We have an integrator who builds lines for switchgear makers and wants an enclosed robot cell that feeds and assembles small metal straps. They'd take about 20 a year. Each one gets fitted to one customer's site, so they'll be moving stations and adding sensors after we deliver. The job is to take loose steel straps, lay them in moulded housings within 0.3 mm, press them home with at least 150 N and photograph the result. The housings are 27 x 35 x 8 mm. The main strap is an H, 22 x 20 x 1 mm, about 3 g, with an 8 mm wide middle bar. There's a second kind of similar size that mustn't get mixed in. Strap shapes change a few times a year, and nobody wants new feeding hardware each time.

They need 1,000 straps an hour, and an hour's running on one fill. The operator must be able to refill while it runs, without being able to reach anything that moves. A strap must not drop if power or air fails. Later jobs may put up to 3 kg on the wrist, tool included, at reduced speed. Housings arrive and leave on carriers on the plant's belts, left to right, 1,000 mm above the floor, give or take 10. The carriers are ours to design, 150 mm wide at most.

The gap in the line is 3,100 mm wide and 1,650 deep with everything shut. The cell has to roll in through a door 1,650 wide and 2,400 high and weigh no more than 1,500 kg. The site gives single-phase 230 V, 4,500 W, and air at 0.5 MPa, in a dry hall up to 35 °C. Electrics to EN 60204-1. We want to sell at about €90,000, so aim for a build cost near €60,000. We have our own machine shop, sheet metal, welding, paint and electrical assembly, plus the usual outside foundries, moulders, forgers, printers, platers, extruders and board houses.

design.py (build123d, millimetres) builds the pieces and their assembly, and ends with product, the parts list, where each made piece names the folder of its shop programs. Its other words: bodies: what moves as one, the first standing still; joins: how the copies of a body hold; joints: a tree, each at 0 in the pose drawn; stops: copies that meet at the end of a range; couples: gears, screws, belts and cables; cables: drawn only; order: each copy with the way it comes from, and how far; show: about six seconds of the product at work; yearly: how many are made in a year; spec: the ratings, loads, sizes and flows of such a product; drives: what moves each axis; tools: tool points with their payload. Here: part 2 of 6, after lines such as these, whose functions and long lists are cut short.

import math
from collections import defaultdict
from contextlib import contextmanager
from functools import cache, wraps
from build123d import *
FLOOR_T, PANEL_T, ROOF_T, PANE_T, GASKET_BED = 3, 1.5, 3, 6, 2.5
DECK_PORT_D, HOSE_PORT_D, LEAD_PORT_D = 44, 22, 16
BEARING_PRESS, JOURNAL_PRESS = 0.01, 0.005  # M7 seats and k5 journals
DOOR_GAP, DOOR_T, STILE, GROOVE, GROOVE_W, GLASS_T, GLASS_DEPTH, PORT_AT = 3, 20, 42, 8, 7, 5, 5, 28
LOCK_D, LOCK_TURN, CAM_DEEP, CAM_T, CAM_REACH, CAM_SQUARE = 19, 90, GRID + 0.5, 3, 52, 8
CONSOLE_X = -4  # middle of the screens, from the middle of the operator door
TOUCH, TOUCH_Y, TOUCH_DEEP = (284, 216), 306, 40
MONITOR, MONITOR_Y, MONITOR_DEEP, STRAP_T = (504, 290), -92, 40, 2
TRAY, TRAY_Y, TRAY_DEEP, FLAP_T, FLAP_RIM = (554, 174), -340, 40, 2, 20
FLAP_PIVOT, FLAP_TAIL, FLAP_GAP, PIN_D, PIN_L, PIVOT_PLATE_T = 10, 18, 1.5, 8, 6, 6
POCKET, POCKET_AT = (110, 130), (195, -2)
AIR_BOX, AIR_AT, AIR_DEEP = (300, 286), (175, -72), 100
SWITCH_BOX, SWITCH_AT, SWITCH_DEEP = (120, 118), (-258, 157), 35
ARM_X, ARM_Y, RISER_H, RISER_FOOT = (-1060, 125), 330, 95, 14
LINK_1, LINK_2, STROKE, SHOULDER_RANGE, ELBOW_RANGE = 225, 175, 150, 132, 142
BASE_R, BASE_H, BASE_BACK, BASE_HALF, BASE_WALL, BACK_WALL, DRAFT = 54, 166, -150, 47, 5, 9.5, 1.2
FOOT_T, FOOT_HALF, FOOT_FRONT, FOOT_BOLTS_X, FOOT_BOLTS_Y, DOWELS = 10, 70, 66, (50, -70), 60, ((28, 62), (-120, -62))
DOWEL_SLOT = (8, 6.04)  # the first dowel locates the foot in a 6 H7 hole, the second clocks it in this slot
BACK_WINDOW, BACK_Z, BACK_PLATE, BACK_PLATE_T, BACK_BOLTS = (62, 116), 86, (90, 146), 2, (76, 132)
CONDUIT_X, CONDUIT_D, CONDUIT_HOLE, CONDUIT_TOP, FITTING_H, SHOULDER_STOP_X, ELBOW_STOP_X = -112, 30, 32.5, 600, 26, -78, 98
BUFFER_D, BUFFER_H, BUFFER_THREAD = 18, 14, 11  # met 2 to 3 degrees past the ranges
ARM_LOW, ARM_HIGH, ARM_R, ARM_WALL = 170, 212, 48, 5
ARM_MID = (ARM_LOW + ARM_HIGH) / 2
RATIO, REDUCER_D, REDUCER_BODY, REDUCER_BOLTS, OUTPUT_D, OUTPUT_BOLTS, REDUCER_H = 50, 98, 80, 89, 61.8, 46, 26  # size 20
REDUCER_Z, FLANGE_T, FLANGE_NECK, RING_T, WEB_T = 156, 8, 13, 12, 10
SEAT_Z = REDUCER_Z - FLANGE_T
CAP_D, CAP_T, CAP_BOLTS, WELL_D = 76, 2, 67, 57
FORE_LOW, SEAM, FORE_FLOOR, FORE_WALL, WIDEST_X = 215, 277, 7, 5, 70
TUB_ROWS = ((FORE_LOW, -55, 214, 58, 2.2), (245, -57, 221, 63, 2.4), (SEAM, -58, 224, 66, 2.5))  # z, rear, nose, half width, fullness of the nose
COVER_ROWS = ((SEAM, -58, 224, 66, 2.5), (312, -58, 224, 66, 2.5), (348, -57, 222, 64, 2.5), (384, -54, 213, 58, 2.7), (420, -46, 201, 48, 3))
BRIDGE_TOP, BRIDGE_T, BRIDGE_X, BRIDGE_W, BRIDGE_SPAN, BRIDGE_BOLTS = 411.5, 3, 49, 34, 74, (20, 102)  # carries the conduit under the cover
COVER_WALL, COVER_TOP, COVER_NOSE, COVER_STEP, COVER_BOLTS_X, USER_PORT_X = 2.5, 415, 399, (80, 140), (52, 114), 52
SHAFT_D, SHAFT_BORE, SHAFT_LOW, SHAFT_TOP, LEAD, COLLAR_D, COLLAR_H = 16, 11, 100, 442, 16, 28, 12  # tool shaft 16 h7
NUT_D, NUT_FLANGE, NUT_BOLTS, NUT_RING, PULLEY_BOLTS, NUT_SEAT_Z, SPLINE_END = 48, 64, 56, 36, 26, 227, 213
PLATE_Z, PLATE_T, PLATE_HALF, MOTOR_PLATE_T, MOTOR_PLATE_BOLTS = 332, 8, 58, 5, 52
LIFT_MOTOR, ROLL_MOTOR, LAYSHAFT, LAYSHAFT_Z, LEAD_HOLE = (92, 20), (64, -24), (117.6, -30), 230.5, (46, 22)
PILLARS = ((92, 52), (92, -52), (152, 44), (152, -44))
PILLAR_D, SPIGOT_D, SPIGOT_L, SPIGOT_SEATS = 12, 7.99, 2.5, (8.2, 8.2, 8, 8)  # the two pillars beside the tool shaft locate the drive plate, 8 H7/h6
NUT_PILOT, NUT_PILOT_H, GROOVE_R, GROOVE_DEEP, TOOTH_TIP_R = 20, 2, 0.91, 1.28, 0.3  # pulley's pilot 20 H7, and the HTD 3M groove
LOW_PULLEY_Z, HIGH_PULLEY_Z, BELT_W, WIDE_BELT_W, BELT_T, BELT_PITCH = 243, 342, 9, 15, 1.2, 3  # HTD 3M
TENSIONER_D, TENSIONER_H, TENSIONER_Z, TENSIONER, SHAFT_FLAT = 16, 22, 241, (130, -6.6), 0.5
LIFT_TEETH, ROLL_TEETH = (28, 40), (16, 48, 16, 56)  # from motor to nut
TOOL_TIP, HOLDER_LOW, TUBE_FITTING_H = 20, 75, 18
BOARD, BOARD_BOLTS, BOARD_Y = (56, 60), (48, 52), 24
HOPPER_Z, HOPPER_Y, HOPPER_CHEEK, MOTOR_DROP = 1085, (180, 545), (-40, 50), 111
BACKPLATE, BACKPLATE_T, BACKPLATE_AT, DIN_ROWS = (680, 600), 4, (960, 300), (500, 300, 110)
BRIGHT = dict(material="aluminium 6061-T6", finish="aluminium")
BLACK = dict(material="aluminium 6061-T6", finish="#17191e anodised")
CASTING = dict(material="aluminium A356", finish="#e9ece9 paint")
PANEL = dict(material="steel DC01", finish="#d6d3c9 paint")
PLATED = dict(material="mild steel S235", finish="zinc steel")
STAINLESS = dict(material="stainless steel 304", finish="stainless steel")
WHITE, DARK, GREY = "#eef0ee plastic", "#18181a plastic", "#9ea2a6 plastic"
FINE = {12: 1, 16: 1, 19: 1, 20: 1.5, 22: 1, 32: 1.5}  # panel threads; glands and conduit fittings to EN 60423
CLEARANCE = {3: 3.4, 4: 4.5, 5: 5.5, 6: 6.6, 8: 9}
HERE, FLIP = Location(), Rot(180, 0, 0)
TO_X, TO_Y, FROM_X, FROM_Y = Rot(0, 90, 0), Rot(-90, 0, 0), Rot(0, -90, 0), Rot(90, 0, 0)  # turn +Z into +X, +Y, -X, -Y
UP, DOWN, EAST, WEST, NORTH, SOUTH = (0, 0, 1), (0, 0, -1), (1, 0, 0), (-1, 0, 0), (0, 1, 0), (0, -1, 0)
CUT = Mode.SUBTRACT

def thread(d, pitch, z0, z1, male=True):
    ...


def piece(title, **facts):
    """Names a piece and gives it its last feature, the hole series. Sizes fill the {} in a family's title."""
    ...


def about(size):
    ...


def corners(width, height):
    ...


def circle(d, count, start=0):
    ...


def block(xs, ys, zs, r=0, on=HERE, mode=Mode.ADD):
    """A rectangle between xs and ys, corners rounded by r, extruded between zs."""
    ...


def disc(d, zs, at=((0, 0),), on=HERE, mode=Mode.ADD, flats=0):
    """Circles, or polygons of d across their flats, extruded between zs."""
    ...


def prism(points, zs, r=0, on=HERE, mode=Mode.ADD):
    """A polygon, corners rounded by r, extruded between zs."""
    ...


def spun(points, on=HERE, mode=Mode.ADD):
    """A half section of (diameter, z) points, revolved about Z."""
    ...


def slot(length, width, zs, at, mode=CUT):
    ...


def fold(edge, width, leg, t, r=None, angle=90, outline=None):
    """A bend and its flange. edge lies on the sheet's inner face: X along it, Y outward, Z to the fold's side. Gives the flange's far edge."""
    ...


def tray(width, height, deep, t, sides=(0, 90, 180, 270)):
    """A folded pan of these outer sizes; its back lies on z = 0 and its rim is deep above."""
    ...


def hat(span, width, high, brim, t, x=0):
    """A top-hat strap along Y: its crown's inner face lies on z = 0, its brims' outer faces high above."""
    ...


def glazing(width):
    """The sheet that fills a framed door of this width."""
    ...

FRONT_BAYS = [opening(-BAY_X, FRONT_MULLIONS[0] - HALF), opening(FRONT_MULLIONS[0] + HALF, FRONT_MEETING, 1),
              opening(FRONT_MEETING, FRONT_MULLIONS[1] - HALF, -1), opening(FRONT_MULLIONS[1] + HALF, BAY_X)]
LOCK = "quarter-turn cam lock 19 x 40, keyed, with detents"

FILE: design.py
@piece("Lock plug", bought=LOCK, finish="chrome", material="brass C360", grams=35)
def make_lock_plug():
    with BuildPart() as part:
        disc(12, (-CAM_DEEP, 2))
        block((0, 8), about(3), (-30, -24))
        block(about(CAM_SQUARE), about(CAM_SQUARE), (0.2 - CAM_DEEP - CAM_T, -CAM_DEEP))
        block(about(2), about(9), (-16, 2), mode=CUT)
    return part.part


@piece("Lock cam", bought="flat cam 52 mm with 8 mm square, for a cam lock", finish="zinc steel", grams=22)
def make_lock_cam():
    """Turned up, it stands behind the waist rail."""
    zs = (-CAM_DEEP - CAM_T, -CAM_DEEP)
    with BuildPart() as part:
        block(about(18), (-10, CAM_REACH), zs, r=8)
        block(about(CAM_SQUARE + 0.1), about(CAM_SQUARE + 0.1), zs, mode=CUT)
    return part.part


@piece("Rating plate", material="aluminium 5052-H32", finish="aluminium")
def make_rating_plate():
    with BuildPart() as part:
        block(about(144), about(76), (0, 1), r=4)
    return part.part


# ---------------------------------------------------------------- operator door
def cutout(size, at, t, play=0, r=2):
    block((at[0] - size[0] / 2 - play, at[0] + size[0] / 2 + play), (at[1] - size[1] / 2 - play, at[1] + size[1] / 2 + play), (0, t), r=r, mode=CUT)


@piece("Operator panel", **PANEL)
def make_operator_panel():
    """Drawn from behind. Open hems fill the glazing groove."""
    width, height = glazing(FRONT_BAYS[3][1] - FRONT_BAYS[3][0])
    flat = (width - GLASS_T, height - GLASS_T)
    with BuildPart() as part:
        block(about(flat[0]), about(flat[1]), (0, PANEL_T))
        for turn in (0, 90, 180, 270):
            along, across = flat if turn % 180 == 0 else flat[::-1]
            fold(Rot(0, 0, turn) * Pos(0, across / 2, PANEL_T), along - 30, 10, PANEL_T, r=GLASS_T / 2 - PANEL_T, angle=180)
        cutout(TOUCH, (-CONSOLE_X, TOUCH_Y), PANEL_T, play=-7)
        cutout(MONITOR, (-CONSOLE_X, MONITOR_Y), PANEL_T, play=0.5)
        cutout(TRAY, (-CONSOLE_X, TRAY_Y), PANEL_T, r=1)
    return part.part


@piece("{} recess", **PANEL)
def make_recess(name):
    """A pan that is welded behind a cut-out."""
    size, deep = RECESSES[name]
    with BuildPart() as part:
        tray(size[0] + 2 * PANEL_T, size[1] + 2 * PANEL_T, deep + PANEL_T, PANEL_T)
        if name == "Keyboard":
            cutout(POCKET, POCKET_AT, PANEL_T)
        if name == "Mouse":
            disc(LEAD_PORT_D, (0, PANEL_T), at=[(0, -40)], mode=CUT)  # leads
        if name == "Air":
            disc(HOSE_PORT_D, (-size[0], 0), at=[(y, AIR_AXIS + PANEL_T) for y in (AIR_LINE, AIR_LOOP)], on=TO_X * Rot(0, 0, 90), mode=CUT)  # supply hose, hose to the valve island
            disc(15, (0, PANEL_T), at=[(0, AIR_LINE)], mode=CUT)  # branch for the ejectors
            disc(HOSE_PORT_D, (0, size[1]), at=[(AIR_TEE, -AIR_AXIS - PANEL_T)], on=TO_Y, mode=CUT)  # hose to the valves
    return part.part


RECESSES = {"Keyboard": (TRAY, TRAY_DEEP), "Mouse": (POCKET, 60), "Air": (AIR_BOX, AIR_DEEP), "Switch": (SWITCH_BOX, SWITCH_DEEP)}
PIVOT_Y = -TRAY[1] / 2 + FLAP_TAIL + 4
FLAP_L = TRAY[1] - 2
FLAP_PINS = ((PIVOT_Y, -FLAP_PIVOT), (PIVOT_Y + FLAP_RIM - FLAP_PIVOT + PIN_D / 2, 3 - FLAP_PIVOT - FLAP_TAIL))  # pivot and stop, from the recess's middle and mouth


@piece("Flap", **PANEL)
def make_flap():
    with BuildPart() as part:
        tray(TRAY[0] - 2 * FLAP_GAP, FLAP_L, FLAP_RIM, FLAP_T, sides=(0, 90, 270))
    return part.part


@piece("Pivot plate", material="mild steel S235", finish=PANEL["finish"])
def make_pivot_plate():
    """Welded outside the recess, it takes the threads of the flap's pivot and stop"""
    with BuildPart() as part:
        block((1, 35), (PIVOT_Y - 11, PIVOT_Y + 25), (0, PIVOT_PLATE_T), r=3)
    return part.part


@piece("Flap knob", bought="brass knob 18 x 10, M4", finish="brass", grams=12)
def make_flap_knob():
    with BuildPart() as part:
        spun([(0, 0), (10, 0), (10, 5), (18, 7), (18, 9), (14, 10), (0, 10)])
    return part.part


@piece("Shoulder screw", bought="low-head shoulder screw 8 x 6, M6, class 12.9", finish="zinc steel", grams=7, threads=[thread(6, 1, -PIN_L, -PIN_L - 6)])
def make_shoulder_screw():
    with BuildPart() as part:
        spun([(0, -PIN_L - 6), (6, -PIN_L - 6), (6, -PIN_L), (PIN_D, -PIN_L), (PIN_D, 0), (11, 0), (11, 4), (0, 4)])
        disc(4, (1, 4), flats=6, mode=CUT)
    return part.part


@piece("Flap catch", bought="round magnetic catch 15 N, 14 x 38, M4", finish="#8a7a50 paint", grams=22)
def make_flap_catch():
    with BuildPart() as part:
        spun([(0, 0), (12, 0), (12, 28), (14, 28), (14, TRAY_DEEP - FLAP_T), (0, TRAY_DEEP - FLAP_T)])
    return part.part


@piece("Keyboard", bought="USB keyboard 400 x 128", finish="#2a282c plastic", material="ABS", grams=480)
def make_keyboard():
    with BuildPart() as part:
        block(about(400), about(128), (0, 14), r=6)
        with Locations((0, 0, 16.5)), GridLocations(21, 22, 18, 5):
            Box(18, 18, 5)
    return part.part


@piece("Mouse", bought="USB mouse", finish=DARK, material="ABS", grams=85)
def make_mouse():
    with BuildPart() as part:
        for z, x, length, width in ((0, 0, 90, 54), (14, 0, 94, 58), (28, -3, 72, 46), (36, -8, 26, 18)):
            with BuildSketch(Plane.XY.offset(z)), Locations((x, 0)):
                Ellipse(length / 2, width / 2)
        loft()
    return part.part


@piece("{} strap", **PANEL)
def make_screen_strap(name):
    span, deep = {"Touchscreen": (TOUCH[0] + 10, TOUCH_DEEP), "Monitor": (MONITOR[0] + 10, MONITOR_DEEP)}[name]
    with BuildPart() as part:
        hat(span, 130, deep - PANEL_T, 9, STRAP_T)
    return part.part


TOUCHSCREEN, SCREEN = "touchscreen 10 inch, 24 V 10 W, VESA 75", "monitor 22 inch, 230 V 25 W, VESA 100"


@piece("Touchscreen", bought=TOUCHSCREEN, finish="#2b2a2d plastic", material="ABS", grams=1000)
def make_touchscreen():
    with BuildPart() as part:
        block(*map(about, TOUCH), (0, 7), r=9)
        chamfer(part.edges().group_by(Axis.Z)[-1], 3)
        block(about(TOUCH[0] - 15), about(TOUCH[1] - 15), (-TOUCH_DEEP, 0), r=4)
        block(about(233), about(133), (4, 7), mode=CUT)
    return part.part


@piece("Touch glass", bought=TOUCHSCREEN, finish="#a9cdea plastic", material="glass", grams=150)
def make_touch_glass():
    with BuildPart() as part:
        block(about(230), about(130), (4, 6))
    return part.part


@piece("Monitor", bought=SCREEN, finish="#121214 plastic", material="ABS", grams=2300)
def make_monitor():
    with BuildPart() as part:
        block(*map(about, MONITOR), (-14, 1), r=2)
        block(about(300), about(200), (-MONITOR_DEEP, -14), r=20)
        block(about(MONITOR[0] - 11), (20.5 - MONITOR[1] / 2, MONITOR[1] / 2 - 5.5), (-2, 1), mode=CUT)
    return part.part


@piece("Monitor glass", bought=SCREEN, finish="#343c50 plastic", material="glass", grams=600)
def make_monitor_glass():
    with BuildPart() as part:
        block(about(MONITOR[0] - 14), (22 - MONITOR[1] / 2, MONITOR[1] / 2 - 7), (-2, 0))
    return part.part


def button_barrel(plate=None):
    """Bezel and M22 barrel of a panel device, with its legend holder."""
    spun([(0, -16), (22, -16), (22, 0), (29, 0), (29, 6), (0, 6)])
    if plate:
        block(about(plate[0]), (-15, plate[1]), (0, 2), r=3)


BARREL = dict(material="PA6", grams=20, threads=[thread(22, 1, 0, -16)])


@piece("{} bezel", bought=lambda name: BUTTONS[name][0], finish=lambda name: BUTTONS[name][1], **BARREL)
def make_bezel(name):
    with BuildPart() as part:
        button_barrel((32, 28) if name in ("Alarm", "Reset") else None)
        if name == "Stop":
            spun([(0, 0), (58, 0), (56, 6), (0, 6)])
        if name == "Start":
            block(about(30), about(54), (0, 6), r=6)
        if name == "Isolator":
            block(about(64), about(64), (0, 6), r=5)
    return part.part


@piece("{} knob", bought=lambda name: BUTTONS[name][0], finish=lambda name: BUTTONS[name][2], material="PC", grams=8)
def make_knob(name):
    with BuildPart() as part:
        if name == "Stop":
            spun([(0, 6), (22, 6), (22, 18), (40, 20), (40, 28), (30, 33), (0, 34)])
        elif name == "Isolator":
            spun([(0, 6), (54, 6), (52, 16), (0, 16)])
            block(about(12), about(50), (16, 30), r=5)
        elif name == "Start":
            block(about(26), (1, 25), (6, 11), r=4)
        elif name == "Alarm":
            spun([(0, 6), (36, 6), (38, 14), (30, 20), (0, 22)])
        else:
            spun([(0, 6), (22, 6), (21, 11), (0, 12)])
    return part.part


BUTTONS = {  # what is bought, bezel, knob
    "Alarm": ("lit alarm button 22 mm, 24 V", DARK, "#ee8a12 plastic"),
    "Reset": ("push button 22 mm, 24 V", DARK, "#1a5cab plastic"),
    "Stop": ("emergency stop 22 mm, two break contacts", "#e0d020 plastic", "#b0141e plastic"),
    "Start": ("twin start and halt button 22 mm, 24 V", DARK, "#1f9a3a plastic"),
    "USB": ("USB socket 22 mm with cap", "chrome", DARK),
    "Computer": ("steel push button 22 mm, 24 V", "chrome", "stainless steel"),
    "Isolator": ("isolator 230 V 32 A, two poles, 22 mm mount", "#e0b020 plastic", "#b0141e plastic"),
}


@piece("Halt knob", bought=BUTTONS["Start"][0], finish="#d0202a plastic", material="PC", grams=4)
def make_halt_knob():
    with BuildPart() as part:
        block(about(26), (-25, -1), (6, 13), r=4)
    return part.part


@piece("Contact block", bought="contact block with M22 ring nut, 230 V 32 A", finish="#3a3c40 plastic", material="PA6", grams=35, threads=[thread(22, 1, 0, -15, male=False)])
def make_contact_block():
    with BuildPart() as part:
        disc(30, (-18, 0))
        block(about(30), about(40), (-48, -18), r=3)
        disc(22, (-17, 0), mode=CUT)
    return part.part


@piece("Fan", bought="fan 120 x 38, 24 V 6 W, with finger guard", finish=DARK, material="PBT-GF30", grams=290)
def make_fan():
    """Drawn in one piece with its rotor"""
    with BuildPart() as part:
        block(about(120), about(120), (-38, 0), r=6)
        disc(115, (-38, 0), mode=CUT)
        disc(48, (-38, -4))
        for turn in range(0, 360, 72):
            block((20, 55), about(30), about(1.5), on=Rot(0, 0, turn) * Pos(0, 0, -18) * Rot(35, 0, 0))
        for y in range(-45, 50, 10):
            block(about(118), (y - 1, y + 1), (-38, -36))
    return part.part


# ---------------------------------------------------------------- air unit: X to the right, Y up, Z out of the recess's back
AIR_UNIT, AIR_AXIS, BOWLS = "filter-regulator and lubricator G1/2, 1 MPa, with gauge, slide valve and an oil-free branch between the bowls", 40.5, (-22, 60)
AIR_LINE, AIR_TEE, AIR_LOOP = 45, 118, -75  # height of the ports, place of the outlet tee, and where the lower hose leaves


@piece("Air unit", bought=AIR_UNIT, finish="#131417 paint", material="aluminium", grams=700)
def make_air_unit():
    with BuildPart() as part:
        block((-30, 30), (25, 65), (0, 14), r=4)
        for x in BOWLS:
            spun([(0, 8), (68, 8), (68, 22), (56, 30), (56, 62), (44, 70), (0, 70)], on=Pos(x, 0, AIR_AXIS) * TO_Y)
        spun([(0, 70), (36, 70), (30, 84), (34, 86), (32, 110), (0, 110)], on=Pos(BOWLS[0], 0, AIR_AXIS) * TO_Y)
        spun([(0, 70), (18, 70), (14, 86), (0, 88)], on=Pos(BOWLS[1], 0, AIR_AXIS) * TO_Y)
        disc(26, (-60, 104), at=[(-AIR_AXIS, AIR_LINE)], on=TO_X)
        disc(20, (104, 128), at=[(-AIR_AXIS, AIR_LINE)], on=TO_X)
        disc(21, (24, 72), at=[(AIR_TEE, -AIR_AXIS)], on=TO_Y)
        disc(50, (AIR_AXIS, 84), at=[(14, 28)])
        disc(14, (-14, AIR_AXIS), at=[(0, AIR_LINE)])  # the branch for the ejectors
    return part.part


@piece("Air bowl", bought=AIR_UNIT, finish="#a79c8a paint", material="PC", grams=90)
def make_air_bowl():
    with BuildPart() as part:
        spun([(0, -100), (10, -100), (10, -88), (42, -86), (54, -76), (56, 3), (56, 8), (0, 8)], on=TO_Y)
        for turn in range(0, 360, 60):
            for ys in ((-68, -42), (-36, -10)):
                block(about(8), ys, (25, 30), r=3, on=Rot(0, turn + 30, 0), mode=CUT)
        block(about(11), (-24, 3), (24, 28), r=4)
        disc(50.2, (0, 50), at=[(14 - BOWLS[0], 28), (14 - BOWLS[1], 28)], mode=CUT)
    return part.part


@piece("Bowl latch", bought=AIR_UNIT, finish="#d81c24 plastic", material="acetal (POM)", grams=1)
def make_bowl_latch():
    with BuildPart() as part:
        block(about(11), (-24, 3), (28, 31), r=4)
    return part.part


@piece("Gauge dial", bought=AIR_UNIT, finish=WHITE, grams=4)
def make_gauge_dial():
    with BuildPart() as part:
        disc(43, (0, 1.5))
        for turn in range(-135, 136, 27):
            block(about(0.8), (15, 19), (1.2, 1.5), on=Rot(0, 0, turn), mode=CUT)
        prism([(-1.5, -5), (1.5, -5), (0, 17)], (1.5, 2.2), on=Rot(0, 0, -30))
    return part.part


@piece("Slide valve", bought=AIR_UNIT, finish="#1c56b0 paint", material="aluminium", grams=90)
def make_slide_valve():
    with BuildPart() as part:
        spun([(0, -122), (16, -122), (16, -104), (30, -102), (26, -84), (30, -66), (20, -64), (20, -60), (0, -60)], on=Pos(0, AIR_LINE, AIR_AXIS) * TO_X)
    return part.part


# ================================================================ cabinet
@piece("Backplate", material="galvanised steel DX51D", finish="zinc steel")
def make_backplate():
    t = BACKPLATE_T
    with BuildPart() as part:
        block(about(BACKPLATE[0]), (2 * t, BACKPLATE[1]), (-t, 0))
        fold(Pos(0, 2 * t, -t) * Rot(180, 0, 0), BACKPLATE[0], 90, t)
        disc(50, (-t, 0), at=[(x, 400) for x in (-300, 300)], mode=CUT)
    return part.part


@piece("Mounting rail", bought="top-hat rail 35 x 7.5, cut to 540", finish="zinc steel", grams=190)
def make_mounting_rail():
    with BuildPart() as part:
        prism([(-13.5, 0), (13.5, 0), (13.5, 6.5), (17.5, 6.5), (17.5, 7.5), (12.5, 7.5), (12.5, 1), (-12.5, 1), (-12.5, 7.5), (-17.5, 7.5), (-17.5, 6.5), (-13.5, 6.5)], about(540), on=TO_X * Rot(0, 0, 90))
    return part.part


# All gear has finger-safe terminals, IP20, as EN 60204-1 asks where a door opens without a key.
GEAR = {  # what is bought, row, x, width, height, depth, poles, finish, grams
    "Earth leakage breaker": ("residual-current and overcurrent breaker 230 V C20, 30 mA, IP20", 0, -230, 36, 84, 70, 2, WHITE, 220),
    "Branch breakers": ("four circuit breakers 230 V, C10, C10, C10, C6, IP20", 0, -165, 72, 84, 70, 4, WHITE, 480),
    "Mains filter": ("mains filter 230 V 30 A, IP20", 0, -85, 60, 110, 70, 3, "aluminium", 600),
    "Contactors": ("two safety contactors 40 A, coils 24 V, IP20", 0, 10, 90, 80, 90, 6, GREY, 720),
    "Power supply": ("power supply 230 V to 24 V 40 A, 52 A for 3 s, IP20", 0, 130, 110, 125, 150, 6, "aluminium", 2470),
    "Safety relay": ("safety relay 24 V, two channels, manual reset, with instant and 0.5 s delayed contacts and a guard-lock output", 0, 225, 23, 100, 115, 3, "#e0c020 plastic", 200),
    "PLC": ("PLC 24 V, 32 inputs, 24 outputs, Ethernet", 1, -160, 180, 100, 85, 20, "#3a3c40 plastic", 750),
    "Network switch": ("Ethernet switch 24 V, eight ports with PoE", 1, -20, 50, 110, 95, 4, "#2a4a7a paint", 450),
    "Belt drivers": ("six drivers for brushless gear motors, 24 V 4 A, 8 A peak", 1, 130, 192, 100, 80, 18, DARK, 1100),
    "Terminals": ("terminal strip 60 x 4 mm2, 500 V 32 A, IP20, with 57 A feed, earth and fuse terminals", 2, 0, 360, 56, 48, 60, GREY, 620),
}


@piece("{}", bought=lambda name: GEAR[name][0], finish=lambda name: GEAR[name][7], material="PA6", grams=lambda name: GEAR[name][8])
def make_gear(name):
    """A unit for the 35 mm rail, with a shoulder for its terminals above and below."""
    width, height, deep, poles = GEAR[name][3:7]
    with BuildPart() as part:
        block(about(width), about(height), (4, deep - 18))
        block(about(width), about(height - 30), (deep - 18, deep))
        prism([(-17.6, 4), (-16.9, 6.4), (-17.6, 6.4), (-17.6, 7.5), (17.6, 7.5), (17.6, 6.4), (16.9, 6.4), (17.6, 4)], about(width), on=TO_X * Rot(0, 0, 90), mode=CUT)
        with Locations((0, 0, deep - 18)), GridLocations(width / poles, height - 15, poles, 2):
            Box(3.5, 5, 8, mode=CUT)
    return part.part


def sockets(name):
    width, count = CASES[name][1], CASES[name][6]
    return [width * ((k + 1) / (count + 1) - 0.5) for k in range(count)]


@piece("{}", bought=lambda name: CASES[name][0], finish=lambda name: CASES[name][4], grams=lambda name: CASES[name][5])
def make_case(name):
    """A boxed unit with a fixing flange at each end, sockets on its +Y face and cooling slots."""
    width, deep, high = CASES[name][1:4]
    with BuildPart() as part:
        block(about(width), about(deep), (0, high), r=4)
        block(about(width + 36), about(deep - 20), (0, 3), r=4)
        disc(min(high / 4, 22), (deep / 2, deep / 2 + 10), at=[(x, -high / 2) for x in sockets(name)], on=TO_Y)
        with Locations((0, 0, high)), GridLocations(width / 10, 1, 8, 1):
            Box(4, deep / 2, 2, mode=CUT)
    return part.part


CASES = {  # what is bought, width, depth, height, finish, grams, sockets
    "Arm controller": ("four-axis robot controller with servo drivers, 230 V 1550 W, safe stop 1, safe torque off and safe zone limits", 330, 340, 130, "#c8cacc paint", 8000, 5),
    "Vision computer": ("industrial PC 230 V 250 W, six camera ports", 330, 400, 175, "#202226 paint", 9000, 12),
    "Light controller": ("LED light controller 230 V 150 W, four channels", 170, 110, 78, "#5fa878 paint", 1300, 4),
    "Valve island": ("valve island 24 V: five 3/2 valves, dump valve and eight inputs", 220, 70, 60, "#d4d8d8 paint", 900, 15),
    "Junction box": ("junction box with terminals, 24 V", 150, 36, 70, WHITE, 300, 2),
}


# ================================================================ arm
def ring_cone(d, z0, z1, at=(0, 0), slope=2, mode=Mode.ADD):
    """A boss or core of diameter d at z0 that narrows toward z1 by the draft."""
    spun([(0, z0), (d, z0), (d - 2 * abs(z1 - z0) * math.tan(math.radians(slope)), z1), (0, z1)], on=Pos(*at), mode=mode)


def base_plan(z, inset=0, rear=0):
    """The base's outline at height z: a barrel round the reducer and a box for the connectors."""
    grow = (BASE_H - z) * math.tan(math.radians(DRAFT)) - inset
    with BuildSketch(Plane.XY.offset(z)) as plan:
        Circle(BASE_R + grow)
        with Locations((rear - grow, 0)):
            Rectangle(grow - rear, 2 * (BASE_HALF + grow), align=(Align.MIN, Align.CENTER))
        fillet(plan.vertices().group_by(Axis.X)[0], 8 + grow)
        fillet(plan.vertices().filter_by(lambda v: -BASE_R < v.X < 0 and abs(v.Y) > 1), 30 - grow)
    return plan.sketch


@cache
def base_outside(stock):
    with BuildPart() as part:
        loft([base_plan(z, rear=BASE_BACK - stock) for z in (FOOT_T - 1, BASE_H + stock)], ruled=True)
        with BuildSketch(Plane.XY.offset(-stock)):
            with Locations(((FOOT_FRONT + BASE_BACK - 12) / 2, 0)):
                RectangleRounded(FOOT_FRONT - BASE_BACK + 12, 2 * FOOT_HALF, 10)
        extrude(amount=FOOT_T + stock, taper=2)
        fillet(part.faces().filter_by(Plane.XY).group_by(Axis.Z)[1][0].inner_wires()[0].edges(), 2.5)
        rear = [(BASE_BACK - stock + 0.2 - (BASE_H - z) * math.tan(math.radians(DRAFT)), z) for z in (-stock - 1, BASE_H + stock + 1)]
        prism([*rear, *[(x - 20, z) for x, z in rear[::-1]]], about(2 * FOOT_HALF + 2), on=FROM_Y, mode=CUT)  # the foot ends flush with the back
    return part.part


@cache
def base_room(stock):
    """The hollow of the base, under its roof and round the ring that carries the reducer."""
    roof, ring = BASE_H - BASE_WALL - 1, SEAT_Z - RING_T
    with BuildPart() as part:
        loft([base_plan(z, BASE_WALL, BASE_BACK + BACK_WALL - BASE_WALL) for z in (-stock, roof)], ruled=True)
        fillet(part.edges().group_by(Axis.Z)[-1], 2.5)
        ring_cone(2 * BASE_R + 1, roof + 1, ring, mode=CUT)
        ring_cone(BUFFER_D + 2, roof + 1, BASE_H - BUFFER_THREAD - 1, at=(SHOULDER_STOP_X, 0), mode=CUT)
        ring_cone(REDUCER_BODY - 2 * stock, ring - 1, BASE_H + stock, slope=1)
    return part.part


STOCK = 2.5  # on the machined faces of the castings
DOWEL_LINE = math.degrees(math.atan2(DOWELS[0][1] - DOWELS[1][1], DOWELS[0][0] - DOWELS[1][0]))


@piece("Arm base", **CASTING)
def make_arm_base():
    with BuildPart() as part:
        add(base_outside(STOCK))
        add(base_room(STOCK), mode=CUT)
        block((BASE_BACK, FOOT_FRONT + 1), about(2 * FOOT_HALF + 2), (0, BASE_H), mode=Mode.INTERSECT)
        disc(REDUCER_D + 1, (SEAT_Z, BASE_H), mode=CUT)
        spun([(0, SEAT_Z), (REDUCER_BODY + 1, SEAT_Z), (REDUCER_BODY, SEAT_Z - 0.5), (REDUCER_BODY, SEAT_Z - RING_T - 1), (0, SEAT_Z - RING_T - 1)], mode=CUT)
        disc(CONDUIT_HOLE, (BASE_H - 10, BASE_H), at=[(CONDUIT_X, 0)], mode=CUT)
        block(*map(about, BACK_WINDOW), (-15, 0), r=8, on=BACK_FACE, mode=CUT)
        slot(*DOWEL_SLOT, (0, FOOT_T), [Pos(*DOWELS[1]) * Rot(0, 0, DOWEL_LINE)])  # points at the other dowel
    return part.part


BACK_FACE = Pos(BASE_BACK, 0, BACK_Z) * Rot(0, 0, -90) * FROM_Y  # X to the right as seen from behind, Y up, Z outward
POWER_AT, SIGNAL_AT, AIR_IN_AT, CELL_AT = (15, -42), (-19, -45), (-12, -16), (10, 26)
SOCKET_AT, SOCKET_FLAT = {"Power": POWER_AT, "Signal": SIGNAL_AT, "Air": AIR_IN_AT}, 0.8


@piece("Connector plate", **STAINLESS)
def make_connector_plate():
    with BuildPart() as part:
        block(*map(about, BACK_PLATE), (0, BACK_PLATE_T), r=4)
        disc(12, (0, BACK_PLATE_T), at=[(CELL_AT[0], CELL_AT[1] + 14)], mode=CUT)  # battery lead
        for name, at in SOCKET_AT.items():
            r = SOCKETS[name][1] / 2 + 0.15
            with BuildSketch() as hole, Locations(at):  # its flat keeps the socket from turning
                Circle(r)
                with Locations((0, SOCKET_FLAT)):
                    Rectangle(3 * r, 2 * r, mode=Mode.INTERSECT)
            extrude(hole.sketch, BACK_PLATE_T, mode=CUT)
    return part.part


@piece("Battery box", bought="encoder battery box with snap lid and two 3.6 V lithium AA cells", finish="#c9ccc6 plastic", material="ABS", grams=60)
def make_battery_box():
    with BuildPart() as part:
        block(about(42), about(64), (0, 20), r=3)
        chamfer(part.edges().group_by(Axis.Z)[-1], 1.5)
    return part.part


SOCKETS = {"Power": ("circular socket and plug M22, 20 poles, 250 V 10 A", 22, DARK), "Signal": ("circular socket and plug M16, 19 poles", 16, DARK),
           "Air": ("bulkhead push-in fitting M12 for 6 mm tube", 12, "#d8c838 plastic")}


@piece("{} socket", bought=lambda name: SOCKETS[name][0], finish=lambda name: SOCKETS[name][2], grams=40, threads=lambda name: [thread(SOCKETS[name][1], 1, 0, -10)])
def make_socket(name):
    d = SOCKETS[name][1]
    with BuildPart() as part:
        spun([(0, -10), (d, -10), (d, 0), (d + 5, 0), (d + 5, d / 2), (d, d / 2 + 2), (d - 3, 1.4 * d), (0, 1.4 * d)])
        block(about(d), (-d, SOCKET_FLAT - d / 2), (-10, 0), mode=CUT)
    return part.part


@piece("Ring nut M{}", bought=lambda d: f"ring nut M{d} x {FINE[d]}", finish="brass", grams=lambda d: d // 4, threads=lambda d: [thread(d, FINE[d], 0, -5, male=False)])
def make_ring_nut(d):
    with BuildPart() as part:
        disc(d + 4, (-5, 0), flats=6)
        disc(d, (-5, 0), mode=CUT)
    return part.part


@piece("Conduit fitting", bought="swivel fitting M32 x 1.5 for 30 mm corrugated conduit", finish=DARK, material="PA6", grams=35, threads=[thread(32, FINE[32], 0, -12)])
def make_conduit_fitting():
    with BuildPart() as part:
        spun([(26, -12), (32, -12), (32, 0), (42, 0), (42, 7), (37, 8), (37, 12), (41, 13), (41, FITTING_H - 2), (37, FITTING_H), (30.4, FITTING_H), (30.4, 8), (26, 8)])
    return part.part


@piece("Encoder board", material="FR4", finish="green")
def make_encoder_board():
    """Joins the four encoder lines to the signal socket and feeds them from the battery"""
    with BuildPart() as part:
        block(*map(about, BOARD), (0, 1.6), r=2)
        disc(3.2, (0, 1.6), at=corners(*BOARD_BOLTS), mode=CUT)
    return part.part


@piece("Stop buffer", bought="rubber buffer 18 x 14 with steel sleeve for M8", finish="black rubber", grams=10)
def make_stop_buffer():
    with BuildPart() as part:
        spun([(8.3, 0), (BUFFER_D, 0), (BUFFER_D, BUFFER_H - 1), (BUFFER_D - 2, BUFFER_H), (8.3, BUFFER_H)])
    return part.part


@piece("Riser", **BRIGHT)
def make_riser():
    with BuildPart() as part:
        block((BASE_BACK - 12, FOOT_FRONT + 8), about(196), (0, RISER_FOOT), r=6)
        block((BASE_BACK - 12, FOOT_FRONT + 8), about(160), (RISER_FOOT, RISER_H), r=6)
    return part.part


# ---------------------------------------------------------------- shoulder and elbow drive: Z from the motor to the output
REDUCER = "strain wave reducer size 20, 50:1, with crossed-roller bearing, 33 N m"
MOTOR_FACE, PILOT_H, SEAL_GAP = -FLANGE_T - FLANGE_NECK, 2.5, 1.2


@piece("Circular spline", bought=REDUCER, finish="blackened steel", grams=520)
def make_circular_spline():
    with BuildPart() as part:
        spun([(62, 0), (67.6, 0), (67.6, 1.15), (71.8, 1.15), (71.8, 0), (REDUCER_D, 0), (REDUCER_D, 6), (REDUCER_BODY, 6), (REDUCER_BODY, 23), (62, 23), (62, 19), (66, 17), (62, 15)])
    return part.part


@piece("Flexspline", bought=REDUCER, finish="steel", grams=300)
def make_flexspline():
    with BuildPart() as part:
        spun([(50, 3), (OUTPUT_D, 3), (OUTPUT_D, 15.1), (65.6, 17), (OUTPUT_D, 18.9), (OUTPUT_D, REDUCER_H - 0.5), (OUTPUT_D - 1, REDUCER_H), (20, REDUCER_H), (20, 14), (50, 14)])
    return part.part


@piece("Wave generator", bought=REDUCER, finish="steel", grams=130)
def make_wave_generator():
    with BuildPart() as part:
        spun([(14, -6), (26, -6), (26, 3.5), (49.8, 3.5), (49.8, 12), (4.5, 12), (4.5, 9), (14, 9)])
        block((0, 9.3), about(5), (-6, 9), mode=CUT)
    return part.part


@piece("Reducer seal", bought="ORING 68x1.5", finish="black rubber", material="rubber NBR")
def make_reducer_seal():
    with BuildPart() as part:
        Torus(69.5 / 2, 0.75)
    return part.part


@piece("Motor seal", bought="ORING 46x1.5", finish="black rubber", material="rubber NBR")
def make_motor_seal():
    with BuildPart() as part:
        Torus(47.5 / 2, 0.75)
    return part.part


@piece("Motor flange", **BRIGHT)
def make_motor_flange():
    neck = REDUCER_BODY - 0.04
    with BuildPart() as part:
        spun([(30, 2), (60.96, 2), (61.96, 1.5), (61.96, 0), (REDUCER_D, 0), (REDUCER_D, -FLANGE_T), (neck, -FLANGE_T), (neck, MOTOR_FACE + 0.5), (neck - 1, MOTOR_FACE),
              (51, MOTOR_FACE), (50, MOTOR_FACE + 0.5), (50, MOTOR_FACE + PILOT_H + SEAL_GAP), (30, MOTOR_FACE + PILOT_H + SEAL_GAP)])
    return part.part


SERVOS = {  # what is bought, flange, length, pilot, bolt circle, shaft, its length, grams
    "Joint": ("servo motor 230 V 400 W, 1.27 N m, 5000 rpm, absolute encoder", 60, 110, 50, 70, 14, 30, 1100),
    "Lift": ("servo motor 230 V 100 W, 0.32 N m, 6000 rpm, absolute encoder, holding brake 24 V", 40, 100, 30, 46, 8, 25, 620),
    "Roll": ("servo motor 230 V 100 W, 0.32 N m, 6000 rpm, absolute encoder", 40, 75, 30, 46, 8, 25, 400),
}


@piece("{} motor", bought=lambda name: SERVOS[name][0], finish="#1c1d20 paint", grams=lambda name: SERVOS[name][7])
def make_servo(name):
    """Stator with encoder cap and plug; the flange's face is z = 0."""
    size, length, pilot, bolts, shaft = SERVOS[name][1:6]
    with BuildPart() as part:
        block(about(size), about(size), (22 - length, 0))
        block(about(size - 3), about(size - 3), (-length, 22 - length), r=size / 4)
        disc(1.3 * size, (-length, 0), mode=Mode.INTERSECT)
        for turn in range(45, 360, 90):
            block((bolts / 2 - 4.2, size), about(size), (-length, -size / 10), on=Rot(0, 0, turn), mode=CUT)
        disc(pilot - 0.02, (0, PILOT_H))
        block((size / 2 - 3, size / 2 + 8), about(14), (6 - length, 40 - length), r=2)
        disc(shaft + 0.1, (24 - length, 3), mode=CUT)
        disc(size / 2 + 0.6, (29.8 - length, -11.8), mode=CUT)
    return part.part


@piece("{} rotor", bought=lambda name: SERVOS[name][0], finish="steel", grams=lambda name: SERVOS[name][7] // 5)
def make_rotor(name):
    size, length, _, _, shaft, out = SERVOS[name][1:7]
    with BuildPart() as part:
        spun([(0, 25 - length), (shaft, 25 - length), (shaft, 30 - length), (size / 2, 30 - length), (size / 2, -12), (shaft, -12), (shaft, out - 0.5), (shaft - 1, out), (0, out)])
        if name == "Joint":
            block((0, 9), about(5), (out - 14, out - 1))  # key 5 x 5
        else:
            block((shaft / 2 - SHAFT_FLAT, shaft), about(shaft), (6, out), mode=CUT)  # flat for the set screw
    return part.part


# ---------------------------------------------------------------- inner arm
def arm_radius(z):
    return ARM_R - abs(z - ARM_MID) * math.tan(math.radians(3))


def arm_plan(z, r):
    with BuildSketch(Plane.XY.offset(z)) as plan:
        with Locations((LINK_1 / 2, 0)):
            SlotCenterToCenter(LINK_1, 2 * r)
    return plan.sketch


OUTPUT_Z = REDUCER_Z + REDUCER_H


def arm_pocket(y, stock, below=0):
    """One of the two hollows beside the rib; below is the length of its core's print."""
    low = ARM_LOW - stock
    with BuildPart() as pocket:
        with BuildSketch(Plane.XY.offset(low)) as plan:
            with Locations((LINK_1 / 2, y)):
                RectangleRounded(LINK_1 - 2 * ARM_R - 4, ARM_R - 2 * ARM_WALL + 2, 8)
        extrude(plan.sketch, ARM_HIGH - ARM_WALL - low, taper=2)
        fillet(pocket.edges().group_by(Axis.Z)[-1], 3)
        if below:
            extrude(plan.sketch, -below, taper=3)
    return pocket.part

@cache
def inner_arm_casting(stock):
    """A ribbed beam, open below between its two hubs."""
    low, high = ARM_LOW - stock, ARM_HIGH + stock
    with BuildPart() as hub:
        ring_cone(REDUCER_BODY + 4 - 2 * stock, low - 1, OUTPUT_Z - 2 - stock, slope=3)
        ring_cone(WELL_D - 2 * stock, high + 1, OUTPUT_Z + WEB_T + stock, slope=3)
        fillet(hub.edges().filter_by(GeomType.CIRCLE).filter_by_position(Axis.Z, ARM_LOW, ARM_HIGH), 3)
    with BuildPart() as part:
        loft([arm_plan(z, arm_radius(z)) for z in (low, ARM_MID, high)], ruled=True)
        add([arm_pocket(y, stock) for y in about(ARM_R - 3)], mode=CUT)
        add([hub.part, ELBOW_END * hub.part], mode=CUT)
    return part.part


ELBOW_END = Pos(LINK_1, 0, 2 * ARM_MID) * Rot(0, 180, 0)  # the elbow is the shoulder upside down
HUB_POCKET = [(0, ARM_LOW), (REDUCER_BODY + 4, ARM_LOW), (REDUCER_BODY + 4, OUTPUT_Z - 2), (OUTPUT_D + 0.05, OUTPUT_Z - 2), (OUTPUT_D + 0.05, OUTPUT_Z), (0, OUTPUT_Z)]
HUB_WELL = [(0, OUTPUT_Z + WEB_T), (WELL_D, OUTPUT_Z + WEB_T), (WELL_D, ARM_HIGH - CAP_T), (CAP_D + 0.5, ARM_HIGH - CAP_T), (CAP_D + 0.5, ARM_HIGH), (0, ARM_HIGH)]
ARM_EDGE, FACE_R = 2, arm_radius(ARM_HIGH)


@piece("Inner arm", **CASTING)
def make_inner_arm():
    with BuildPart() as part:
        add(inner_arm_casting(STOCK))
        chamfers = ((ARM_LOW, -ARM_EDGE), (ARM_LOW + 2 * ARM_EDGE, ARM_EDGE), (ARM_HIGH - 2 * ARM_EDGE, ARM_EDGE), (ARM_HIGH, -ARM_EDGE))
        loft([arm_plan(z, FACE_R + grow) for z, grow in chamfers], ruled=True, mode=Mode.INTERSECT)
        for end in (HERE, ELBOW_END):
            spun(HUB_POCKET, on=end, mode=CUT)
            spun(HUB_WELL, on=end, mode=CUT)
    return part.part


@piece("Hub cap", material="aluminium 5052-H32", finish=CASTING["finish"])
def make_hub_cap():
    with BuildPart() as part:
        disc(CAP_D, (0, CAP_T))
    return part.part


# ---------------------------------------------------------------- forearm: X from the elbow to the shaft
def fore_plan(z, rear, nose, half, full, inset=0):
    """An egg-shaped outline, blunt round the elbow and slimmer toward the shaft."""
    points = []
    for k in range(24):
        c, s = math.cos(math.tau * k / 24), math.sin(math.tau * k / 24)
        reach, n = (nose - WIDEST_X, full) if c > 0 else (WIDEST_X - rear, 3)
        r = (abs(c) ** n + abs(s) ** n) ** (-1 / n)
        points.append((WIDEST_X + (reach - inset) * r * c, (half - inset) * r * s, z))
    return Face(Wire([Edge.make_spline(points, periodic=True, parameters=list(range(25)))]))


def fore_body(rows, inset=0, below=0, above=0):
    """The loft through rows, run on past its ends by below and above."""
    def run_on(a, b, by):
        return [u + (u - v) * by / abs(a[0] - b[0]) for u, v in zip(a, b)]
    rows = [run_on(rows[0], rows[1], below), *rows[1:-1], run_on(rows[-1], rows[-2], above)]
    return Solid.make_loft([fore_plan(*row, inset).outer_wire() for row in rows])


ELBOW_SEAT = 2 * ARM_MID - SEAT_Z
BEARING_688, BEARING_RELIEF, BOSS_D = (8, 16, 5), 13, 28
SEAT_688 = BEARING_688[1] - BEARING_PRESS
BEARING_FLOAT = 0.5  # the lower bearing locates the layshaft; the upper one slides in a 16 H7 seat


@cache
def forearm_room(stock):
    """The hollow of a tub with a ring for the elbow reducer and bosses for the spline nut, the layshaft, the tensioner, the buffer and the pillars."""
    floor = FORE_LOW + FORE_FLOOR
    with BuildPart() as room:
        add(fore_body(TUB_ROWS, FORE_WALL, below=FORE_LOW - floor, above=stock + 1))
        fillet(room.edges().sort_by(Axis.Z)[0], 3)
        ring_cone(REDUCER_D + 14, floor - 1, ELBOW_SEAT + RING_T, mode=CUT)
        ring_cone(NUT_FLANGE + 1, floor - 1, NUT_SEAT_Z + stock, at=(LINK_2, 0), mode=CUT)
        with BuildSketch(Plane.XY.offset(floor - 1)):
            with Locations((LINK_2, 0)):
                Rectangle(60, 120, align=(Align.MIN, Align.CENTER))
        extrude(amount=NUT_SEAT_Z + stock + 1 - floor, taper=2, mode=CUT)
        ring_cone(BOSS_D, floor - 1, LAYSHAFT_Z + BEARING_688[2] + stock, at=LAYSHAFT, mode=CUT)
        ring_cone(TENSIONER_D, floor - 1, TENSIONER_Z + stock, at=TENSIONER, mode=CUT)
        ring_cone(BUFFER_D + 2, floor - 1, FORE_LOW + BUFFER_THREAD - 0.5, at=(ELBOW_STOP_X, 0), mode=CUT)
        for x, y in PILLARS:
            with BuildSketch(Plane.XY.offset(floor - 1)):
                with Locations((x, y + math.copysign(12, y))):
                    SlotCenterToCenter(24, 18, rotation=90)
            extrude(amount=SEAM + stock + 3 - floor, taper=1.5, mode=CUT)
        ring_cone(REDUCER_BODY - 2 * stock, ELBOW_SEAT + RING_T + 1, FORE_LOW - stock - 1)
        ring_cone(NUT_D - 2 * stock, NUT_SEAT_Z + stock + 1, FORE_LOW - stock - 1, at=(LINK_2, 0))
    return room.part


@cache
def forearm_outside(stock):
    return fore_body(TUB_ROWS, below=stock, above=stock)


def spigot_seats(zs):
    """Bored in one set-up with the seats of the nut and the layshaft, in the forearm and in the drive plate."""
    for at, d in zip(PILLARS, SPIGOT_SEATS):
        disc(d, zs, at=[at], mode=CUT)


@piece("Forearm", material="aluminium A356", finish="#c3ccd4 paint")
def make_forearm():
    seat = LAYSHAFT_Z + BEARING_688[2]
    with BuildPart() as part:
        add(forearm_outside(STOCK))
        add(forearm_room(STOCK), mode=CUT)
        block((-70, 240), about(150), (FORE_LOW, SEAM), mode=Mode.INTERSECT)
        spun([(0, FORE_LOW), (REDUCER_D + 1, FORE_LOW), (REDUCER_D + 1, ELBOW_SEAT), (REDUCER_BODY + 1, ELBOW_SEAT), (REDUCER_BODY, ELBOW_SEAT + 0.5),
              (REDUCER_BODY, ELBOW_SEAT + RING_T + 1), (0, ELBOW_SEAT + RING_T + 1)], mode=CUT)
        spun([(0, FORE_LOW), (NUT_D, FORE_LOW), (NUT_D, NUT_SEAT_Z), (NUT_FLANGE + 2, NUT_SEAT_Z), (NUT_FLANGE + 2, NUT_SEAT_Z + 4), (0, NUT_SEAT_Z + 4)], on=Pos(LINK_2, 0), mode=CUT)
        spun([(0, LAYSHAFT_Z - 1.5), (BEARING_RELIEF, LAYSHAFT_Z - 1.5), (BEARING_RELIEF, LAYSHAFT_Z), (SEAT_688, LAYSHAFT_Z), (SEAT_688, seat), (BOSS_D + 1, seat), (BOSS_D + 1, seat + 4), (0, seat + 4)], on=Pos(*LAYSHAFT), mode=CUT)
        disc(TENSIONER_D + 1, (TENSIONER_Z, TENSIONER_Z + 4), at=[TENSIONER], mode=CUT)
        spigot_seats((SEAM - SPIGOT_L - 0.5, SEAM))
    return part.part


def cover_body(inset):
    """The hood: a loft that leans in toward the top, cut by a roof line that steps down to the nose."""
    top, nose = COVER_TOP - inset, COVER_NOSE - inset
    with BuildPart() as part:
        with BuildSketch(Plane.XZ):
            with BuildLine():
                Polyline((COVER_STEP[0], top), (-80, top), (-80, SEAM - 5), (250, SEAM - 5), (250, nose), (COVER_STEP[1], nose))
                Spline((COVER_STEP[1], nose), (COVER_STEP[0], top), tangents=((-1, 0), (-1, 0)))
            make_face()
        extrude(amount=80, both=True)
        add(fore_body(COVER_ROWS, inset, below=bool(inset)), mode=Mode.INTERSECT)
        fillet([e for e in part.edges() if e.bounding_box().min.Z > nose - 1 and e.geom_type != GeomType.LINE], 8 - inset)
    return part.part


@piece("Forearm cover", material="PA12", finish="#f1f3f0 paint")
def make_forearm_cover():
    pads = [(x, PLATE_Z + PLATE_T / 2) for x in COVER_BOLTS_X]
    with BuildPart() as room:
        add(cover_body(COVER_WALL))
        for side in (-1, 1):
            disc(12, (side * PLATE_HALF, side * 70), at=pads, on=FROM_Y, mode=CUT)
    with BuildPart() as part:
        add(cover_body(0))
        add(room.part, mode=CUT)
        for side in (-1, 1):
            disc(7, (side * (PLATE_HALF + 3), side * 70), at=pads, on=FROM_Y, mode=CUT)
        disc(43, (COVER_TOP - 5, COVER_TOP + 1), mode=CUT)  # it slides up over the fitting and along the conduit
        block((USER_PORT_X - 14.5, USER_PORT_X + 14.5), about(35), (COVER_TOP - 5, COVER_TOP + 1), r=6.5, mode=CUT)
        disc(COLLAR_D + 3, (COVER_NOSE - 10, COVER_NOSE + 1), at=[(LINK_2, 0)], mode=CUT)
    return part.part


@piece("Conduit bridge", material="steel DC01", finish="zinc steel")
def make_conduit_bridge():
    """Stands on the drive plate and takes the conduit's pull; drawn upside down"""
    zs = (-BRIDGE_T, 0)
    with BuildPart() as part:
        hat(BRIDGE_SPAN, BRIDGE_W, BRIDGE_TOP - BRIDGE_T - PLATE_Z - PLATE_T, 14, BRIDGE_T, BRIDGE_X)
        block((-25, BRIDGE_X), about(50), zs, r=12)
        disc(CONDUIT_HOLE, zs, mode=CUT)
        disc(16.3, zs, at=[(USER_PORT_X, 0)], mode=CUT)
    return part.part


@piece("User port", bought="user port M16 with two 6 mm push-in fittings", finish=WHITE, material="PA6", grams=30, threads=[thread(16, 1, 0, -9)])
def make_user_port():
    with BuildPart() as part:
        disc(16, (-9, 0))
        block(about(28), about(34), (0, 32), r=6)
        disc(12, (32, 44), at=[(0, y) for y in about(16)])
    return part.part


# ---------------------------------------------------------------- lift and roll
SPLINE_SET = "ball screw spline 1616, hollow, with two rotary nuts"
SPLINE_TOP, SCREW_TOP = LOW_PULLEY_Z - NUT_SEAT_Z, HIGH_PULLEY_Z - PLATE_Z
NUT_PULLEYS = {"Lift": (LIFT_TEETH[1], BELT_W + 4), "Roll": (ROLL_TEETH[3], WIDE_BELT_W + 4)}  # teeth, height
COLLARS_Z = (SPLINE_END - (STROKE + COLLAR_H) / 2, HIGH_PULLEY_Z + NUT_PULLEYS["Lift"][1] + (STROKE + COLLAR_H) / 2)


@piece("Tool shaft", bought=SPLINE_SET, finish="steel", grams=290)
def make_tool_shaft():
    with BuildPart() as part:
        spun([(SHAFT_BORE, SHAFT_LOW), (SHAFT_D - 1, SHAFT_LOW), (SHAFT_D, SHAFT_LOW + 0.5), (SHAFT_D, SHAFT_TOP - 0.5), (SHAFT_D - 1, SHAFT_TOP), (SHAFT_BORE, SHAFT_TOP)])
        disc(2.4, (SHAFT_LOW + 40, SHAFT_TOP), at=circle(SHAFT_D + 0.4, 2, 90), mode=CUT)  # spline grooves; the ball track is left off
        block((SHAFT_D / 2 - 1, SHAFT_D), about(SHAFT_D), (SHAFT_LOW + 5, SHAFT_LOW + 15), mode=CUT)  # flat for the tool
        for z in COLLARS_Z:
            block((SHAFT_D / 2 - 1, SHAFT_D), about(SHAFT_D), (z - 2.6, z + 2.6), mode=CUT)  # notch for a collar's set screw
    return part.part


def nut_ring():
    spun([(NUT_RING + 0.2, -8), (NUT_D - 1, -8), (NUT_D - 0.02, -7.5), (NUT_D - 0.02, 0), (NUT_FLANGE, 0), (NUT_FLANGE, 6), (NUT_D, 6), (NUT_D, 12), (NUT_RING + 0.2, 12),
          (NUT_RING + 0.2, 5), (NUT_RING + 4.2, 3), (NUT_RING + 0.2, 1)])


def nut_core(low, high, pilot):
    spun([(SHAFT_D + 0.1, pilot[0]), (NUT_PILOT - 0.02, pilot[0]), (NUT_PILOT - 0.02, pilot[1]), (SHAFT_D + 0.1, pilot[1])])  # centres the pulley
    spun([(SHAFT_D + 0.1, low), (NUT_RING, low), (NUT_RING, 1.1), (NUT_RING + 3.8, 3), (NUT_RING, 4.9), (NUT_RING, high), (SHAFT_D + 0.1, high)])


@piece("Nut bearing", bought=SPLINE_SET, finish="steel", grams=170)
def make_nut_bearing():
    """Flanged outer ring of either nut."""
    with BuildPart() as part:
        nut_ring()
    return part.part


@piece("Spline nut", bought=SPLINE_SET, finish="steel", grams=170)
def make_spline_nut():
    with BuildPart() as part:
        nut_core(SPLINE_END - NUT_SEAT_Z, SPLINE_TOP, (SPLINE_TOP, SPLINE_TOP + NUT_PILOT_H))
        disc(2.3, (SPLINE_END - NUT_SEAT_Z, SPLINE_TOP), at=circle(SHAFT_D + 0.4, 2, 90))  # rows of balls
    return part.part


@piece("Screw nut", bought=SPLINE_SET, finish="steel", grams=210)
def make_screw_nut():
    with BuildPart() as part:
        nut_core(-SCREW_TOP, 30, (-SCREW_TOP - NUT_PILOT_H, -SCREW_TOP))
    return part.part


def pulley_d(teeth):
    return round(teeth * BELT_PITCH / math.pi - 0.76, 2)


@cache
def toothed_section(teeth):
    """HTD 3M: round grooves between teeth with rounded tips."""
    d = pulley_d(teeth)
    with BuildSketch() as section:
        Circle(d / 2)
        with Locations(*circle(d - 2 * (GROOVE_DEEP - GROOVE_R), teeth)):
            Circle(GROOVE_R, mode=CUT)
        fillet(section.vertices().filter_by(lambda v: abs(math.hypot(v.X, v.Y) - d / 2) < 0.001), TOOTH_TIP_R)
    return section.sketch


@piece("{} pulley", **BRIGHT)
def make_nut_pulley(name):
    """Turned from toothed pulley stock; it sits on a nut's pilot and is screwed to its face."""
    teeth, high = NUT_PULLEYS[name]
    hub, seat = pulley_d(teeth) - 3.2, NUT_PILOT_H + 0.5
    with BuildPart() as part:
        extrude(Pos(0, 0, 2) * toothed_section(teeth), high - 3, dir=UP)
        disc(hub, (0, high))
        spun([(0, 0), (NUT_PILOT + 0.8, 0), (NUT_PILOT, 0.4), (NUT_PILOT, seat), (SHAFT_D + 2, seat), (SHAFT_D + 2, high), (0, high)], mode=CUT)
    return part.part


PULLEY_HUB = 9


@piece("Pulley {}x{}", bought="timing pulley HTD 3M, {0} teeth, for a belt of {1} mm, bore 8", finish="aluminium", grams=lambda teeth, belt: teeth)
def make_pulley(teeth, belt):
    d, face = pulley_d(teeth), belt + 2
    with BuildPart() as part:
        extrude(toothed_section(teeth), face, dir=UP)
        spun([(0, -PULLEY_HUB), (10, -PULLEY_HUB), (10, -8), (18, -8), (18, 0), (0, 0)])
        if teeth < 40:
            disc(d + 4, (-1, 0))
            disc(d + 4, (face, face + 1))
        disc(8, (-PULLEY_HUB, face + 1), mode=CUT)
    return part.part


def loop(wheels, grow):
    """The outline, grown by so much, anticlockwise round wheels (x, y, r); r is negative for an idler on the belt's back."""
    rims, runs = [(complex(x, y), r + grow) for x, y, r in wheels], []
    for (a, ra), (b, rb) in zip(rims, rims[1:] + rims[:1]):
        out = (b - a) / abs(b - a) * 1j ** (-1 - math.asin((rb - ra) / abs(b - a)) / (math.pi / 2))
        runs.append([(p.real, p.imag) for p in (a + ra * out, b + rb * out)])
    with BuildSketch() as outline:
        with BuildLine():
            for run, after in zip(runs, runs[1:] + runs[:1]):
                TangentArc(run[1], after[0], tangent=Line(*run) % 1)
        make_face()
    return outline.sketch


def belt_wheels(name):
    """X runs from the small pulley to the large one."""
    small, large, span, _ = BELTS[name]
    wheels = [(0, 0, pulley_d(small) / 2), (span, 0, pulley_d(large) / 2)]
    if name == "Second roll":  # its idler stands 9 mm into the run, where the 2 mm throw gives or takes 1.2 mm of belt
        at = (complex(*TENSIONER) - complex(*LAYSHAFT)) * span / (LINK_2 - complex(*LAYSHAFT))
        wheels.append((at.real, at.imag, -TENSIONER_D / 2 - BELT_T))
    return wheels


def belt_length(name):
    return BELT_PITCH * round(loop(belt_wheels(name), 0.38).wire().length / BELT_PITCH)


@piece("{} belt", bought=lambda name: f"timing belt HTD {belt_length(name)}-3M-{BELTS[name][3]}", finish="black rubber", material="rubber CR", grams=7)
def make_belt(name):
    """The belt's back; its teeth are left off"""
    with BuildPart() as part:
        extrude(loop(belt_wheels(name), BELT_T), BELTS[name][3], dir=UP)
        extrude(loop(belt_wheels(name), 0), BELTS[name][3], dir=UP, mode=CUT)
    return part.part


BELTS = {"Lift": (*LIFT_TEETH, math.dist(LIFT_MOTOR, (LINK_2, 0)), BELT_W), "First roll": (*ROLL_TEETH[:2], math.dist(ROLL_MOTOR, LAYSHAFT), BELT_W),
         "Second roll": (*ROLL_TEETH[2:], math.dist(LAYSHAFT, (LINK_2, 0)), WIDE_BELT_W), "Hopper": (LIFT_TEETH[0], LIFT_TEETH[0], MOTOR_DROP, BELT_W)}


@piece("Belt tensioner", bought="belt idler 16 x 17 on an eccentric bush, 2 mm throw", finish="steel", grams=22)
def make_belt_tensioner():
    """Roller and bush are drawn as one"""
    with BuildPart() as part:
        spun([(0, 0), (11, 0), (11, 3), (TENSIONER_D, 3), (TENSIONER_D, TENSIONER_H - 2), (0, TENSIONER_H - 2)])
        disc(10, (TENSIONER_H - 2, TENSIONER_H), flats=6)
        disc(4.3, (0, TENSIONER_H), mode=CUT)
    return part.part


LAYSHAFT_SHOULDER = LOW_PULLEY_Z + WIDE_BELT_W + 4.5
LAYSHAFT_FLATS = ((LOW_PULLEY_Z - 6.5, LOW_PULLEY_Z + 0.5), (HIGH_PULLEY_Z + 13, HIGH_PULLEY_Z + 20))


@piece("Layshaft", material="steel C45", finish="steel")
def make_layshaft():
    d, low, top = BEARING_688[0] + JOURNAL_PRESS, LAYSHAFT_SHOULDER, LAYSHAFT_FLATS[1][1]
    with BuildPart() as part:
        collar = [(10, PLATE_Z - 3), (BEARING_RELIEF, PLATE_Z - 3), (BEARING_RELIEF, PLATE_Z - 0.3), (10, PLATE_Z - 0.3)]  # shuts in the upper bearing's outer ring, clear of it
        spun([(0, LAYSHAFT_Z), (d - 1, LAYSHAFT_Z), (d, LAYSHAFT_Z + 0.5), (d, low), (10, low), *collar, (10, PLATE_Z), (d, PLATE_Z), (d, top - 0.5), (d - 1, top), (0, top)])
        for zs in LAYSHAFT_FLATS:
            block((BEARING_688[0] / 2 - SHAFT_FLAT, d), about(d), zs, mode=CUT)
    return part.part


@piece("Layshaft bearing outer", bought="BEARING 688", finish="steel")
def make_layshaft_bearing_outer():
    with BuildPart() as part:
        spun([(10.8, 0), (15.4, 0), (16, 0.3), (16, 4.7), (15.4, 5), (10.8, 5)])
    return part.part


@piece("Layshaft bearing inner", bought="BEARING 688", finish="steel")
def make_layshaft_bearing_inner():
    with BuildPart() as part:
        spun([(8, 0), (10.6, 0), (10.6, 5), (8, 5)])
    return part.part


@piece("Pillar", **BRIGHT)
def make_pillar():
    length = PLATE_Z - SEAM
    with BuildPart() as part:
        end = [(CLEARANCE[5], -SPIGOT_L), (SPIGOT_D - 0.8, -SPIGOT_L), (SPIGOT_D, 0.4 - SPIGOT_L), (SPIGOT_D, 0), (PILLAR_D - 0.6, 0), (PILLAR_D, 0.3)]
        spun(end + [(d, length - z) for d, z in end[::-1]])
    return part.part


@piece("Drive plate", **BRIGHT)
def make_drive_plate():
    """Carries the screw nut, both small motors and the layshaft's upper bearing."""
    side = [(31, PLATE_HALF), (126, PLATE_HALF), (160, 50), (208, 20)]
    with BuildPart() as part:
        prism([(x, -y) for x, y in side] + side[::-1], (0, PLATE_T), r=6)
        disc(NUT_D, (0, PLATE_T), at=[(LINK_2, 0)], mode=CUT)
        slot(50, 20, (0, PLATE_T), [(LEAD_HOLE[0] - 15, LEAD_HOLE[1])])  # open to the rear, so that leads are laid in with their plugs
        disc(BEARING_RELIEF, (0, PLATE_T), at=[LAYSHAFT], mode=CUT)
        disc(BEARING_688[1], (0, BEARING_688[2] + BEARING_FLOAT), at=[LAYSHAFT], mode=CUT)
        spigot_seats((0, SPIGOT_L + 0.5))
        slot(36, 32, (0, PLATE_T), [LIFT_MOTOR, ROLL_MOTOR])
        slot(7.5, 4.5, (0, PLATE_T), [(x + u, y) for x, y in (LIFT_MOTOR, ROLL_MOTOR) for u in about(MOTOR_PLATE_BOLTS)])  # belt tension
    return part.part


@piece("Motor plate", **PLATED)
def make_motor_plate():
    with BuildPart() as part:
        block(about(62), about(40), (0, MOTOR_PLATE_T), r=5)
        disc(30.4, (0, MOTOR_PLATE_T), mode=CUT)
    return part.part


@piece("Stop collar", material="stainless steel 303", finish="stainless steel")
def make_stop_collar():
    bore = SHAFT_D + 0.02
    with BuildPart() as part:
        spun([(bore, 0.5), (bore + 1, 0), (COLLAR_D - 1, 0), (COLLAR_D, 0.5), (COLLAR_D, COLLAR_H - 0.5), (COLLAR_D - 1, COLLAR_H), (bore + 1, COLLAR_H), (bore, COLLAR_H - 0.5)])
    return part.part


@piece("Nozzle holder", **BLACK)
def make_nozzle_holder():
    top, bore = SHAFT_LOW + 20, SHAFT_D + 0.02
    with BuildPart() as part:
        spun([(4.2, HOLDER_LOW), (17, HOLDER_LOW), (18, HOLDER_LOW + 0.5), (18, SHAFT_LOW - 10), (34, SHAFT_LOW - 6), (34, top - 0.5), (33, top),
              (bore + 1, top), (bore, top - 0.5), (bore, SHAFT_LOW), (4.2, SHAFT_LOW)])
    return part.part


@piece("Tube fitting", bought="slim push-in fitting M5 with seal, for 6 mm tube", finish="brass", grams=4, threads=[thread(5, 0.8, 0, -5)])
def make_tube_fitting():
    with BuildPart() as part:
        spun([(2.5, -5), (5, -5), (5, 0), (10, 0), (10, TUBE_FITTING_H - 2), (9, TUBE_FITTING_H), (6, TUBE_FITTING_H), (6, 4), (2.5, 4)])
    return part.part
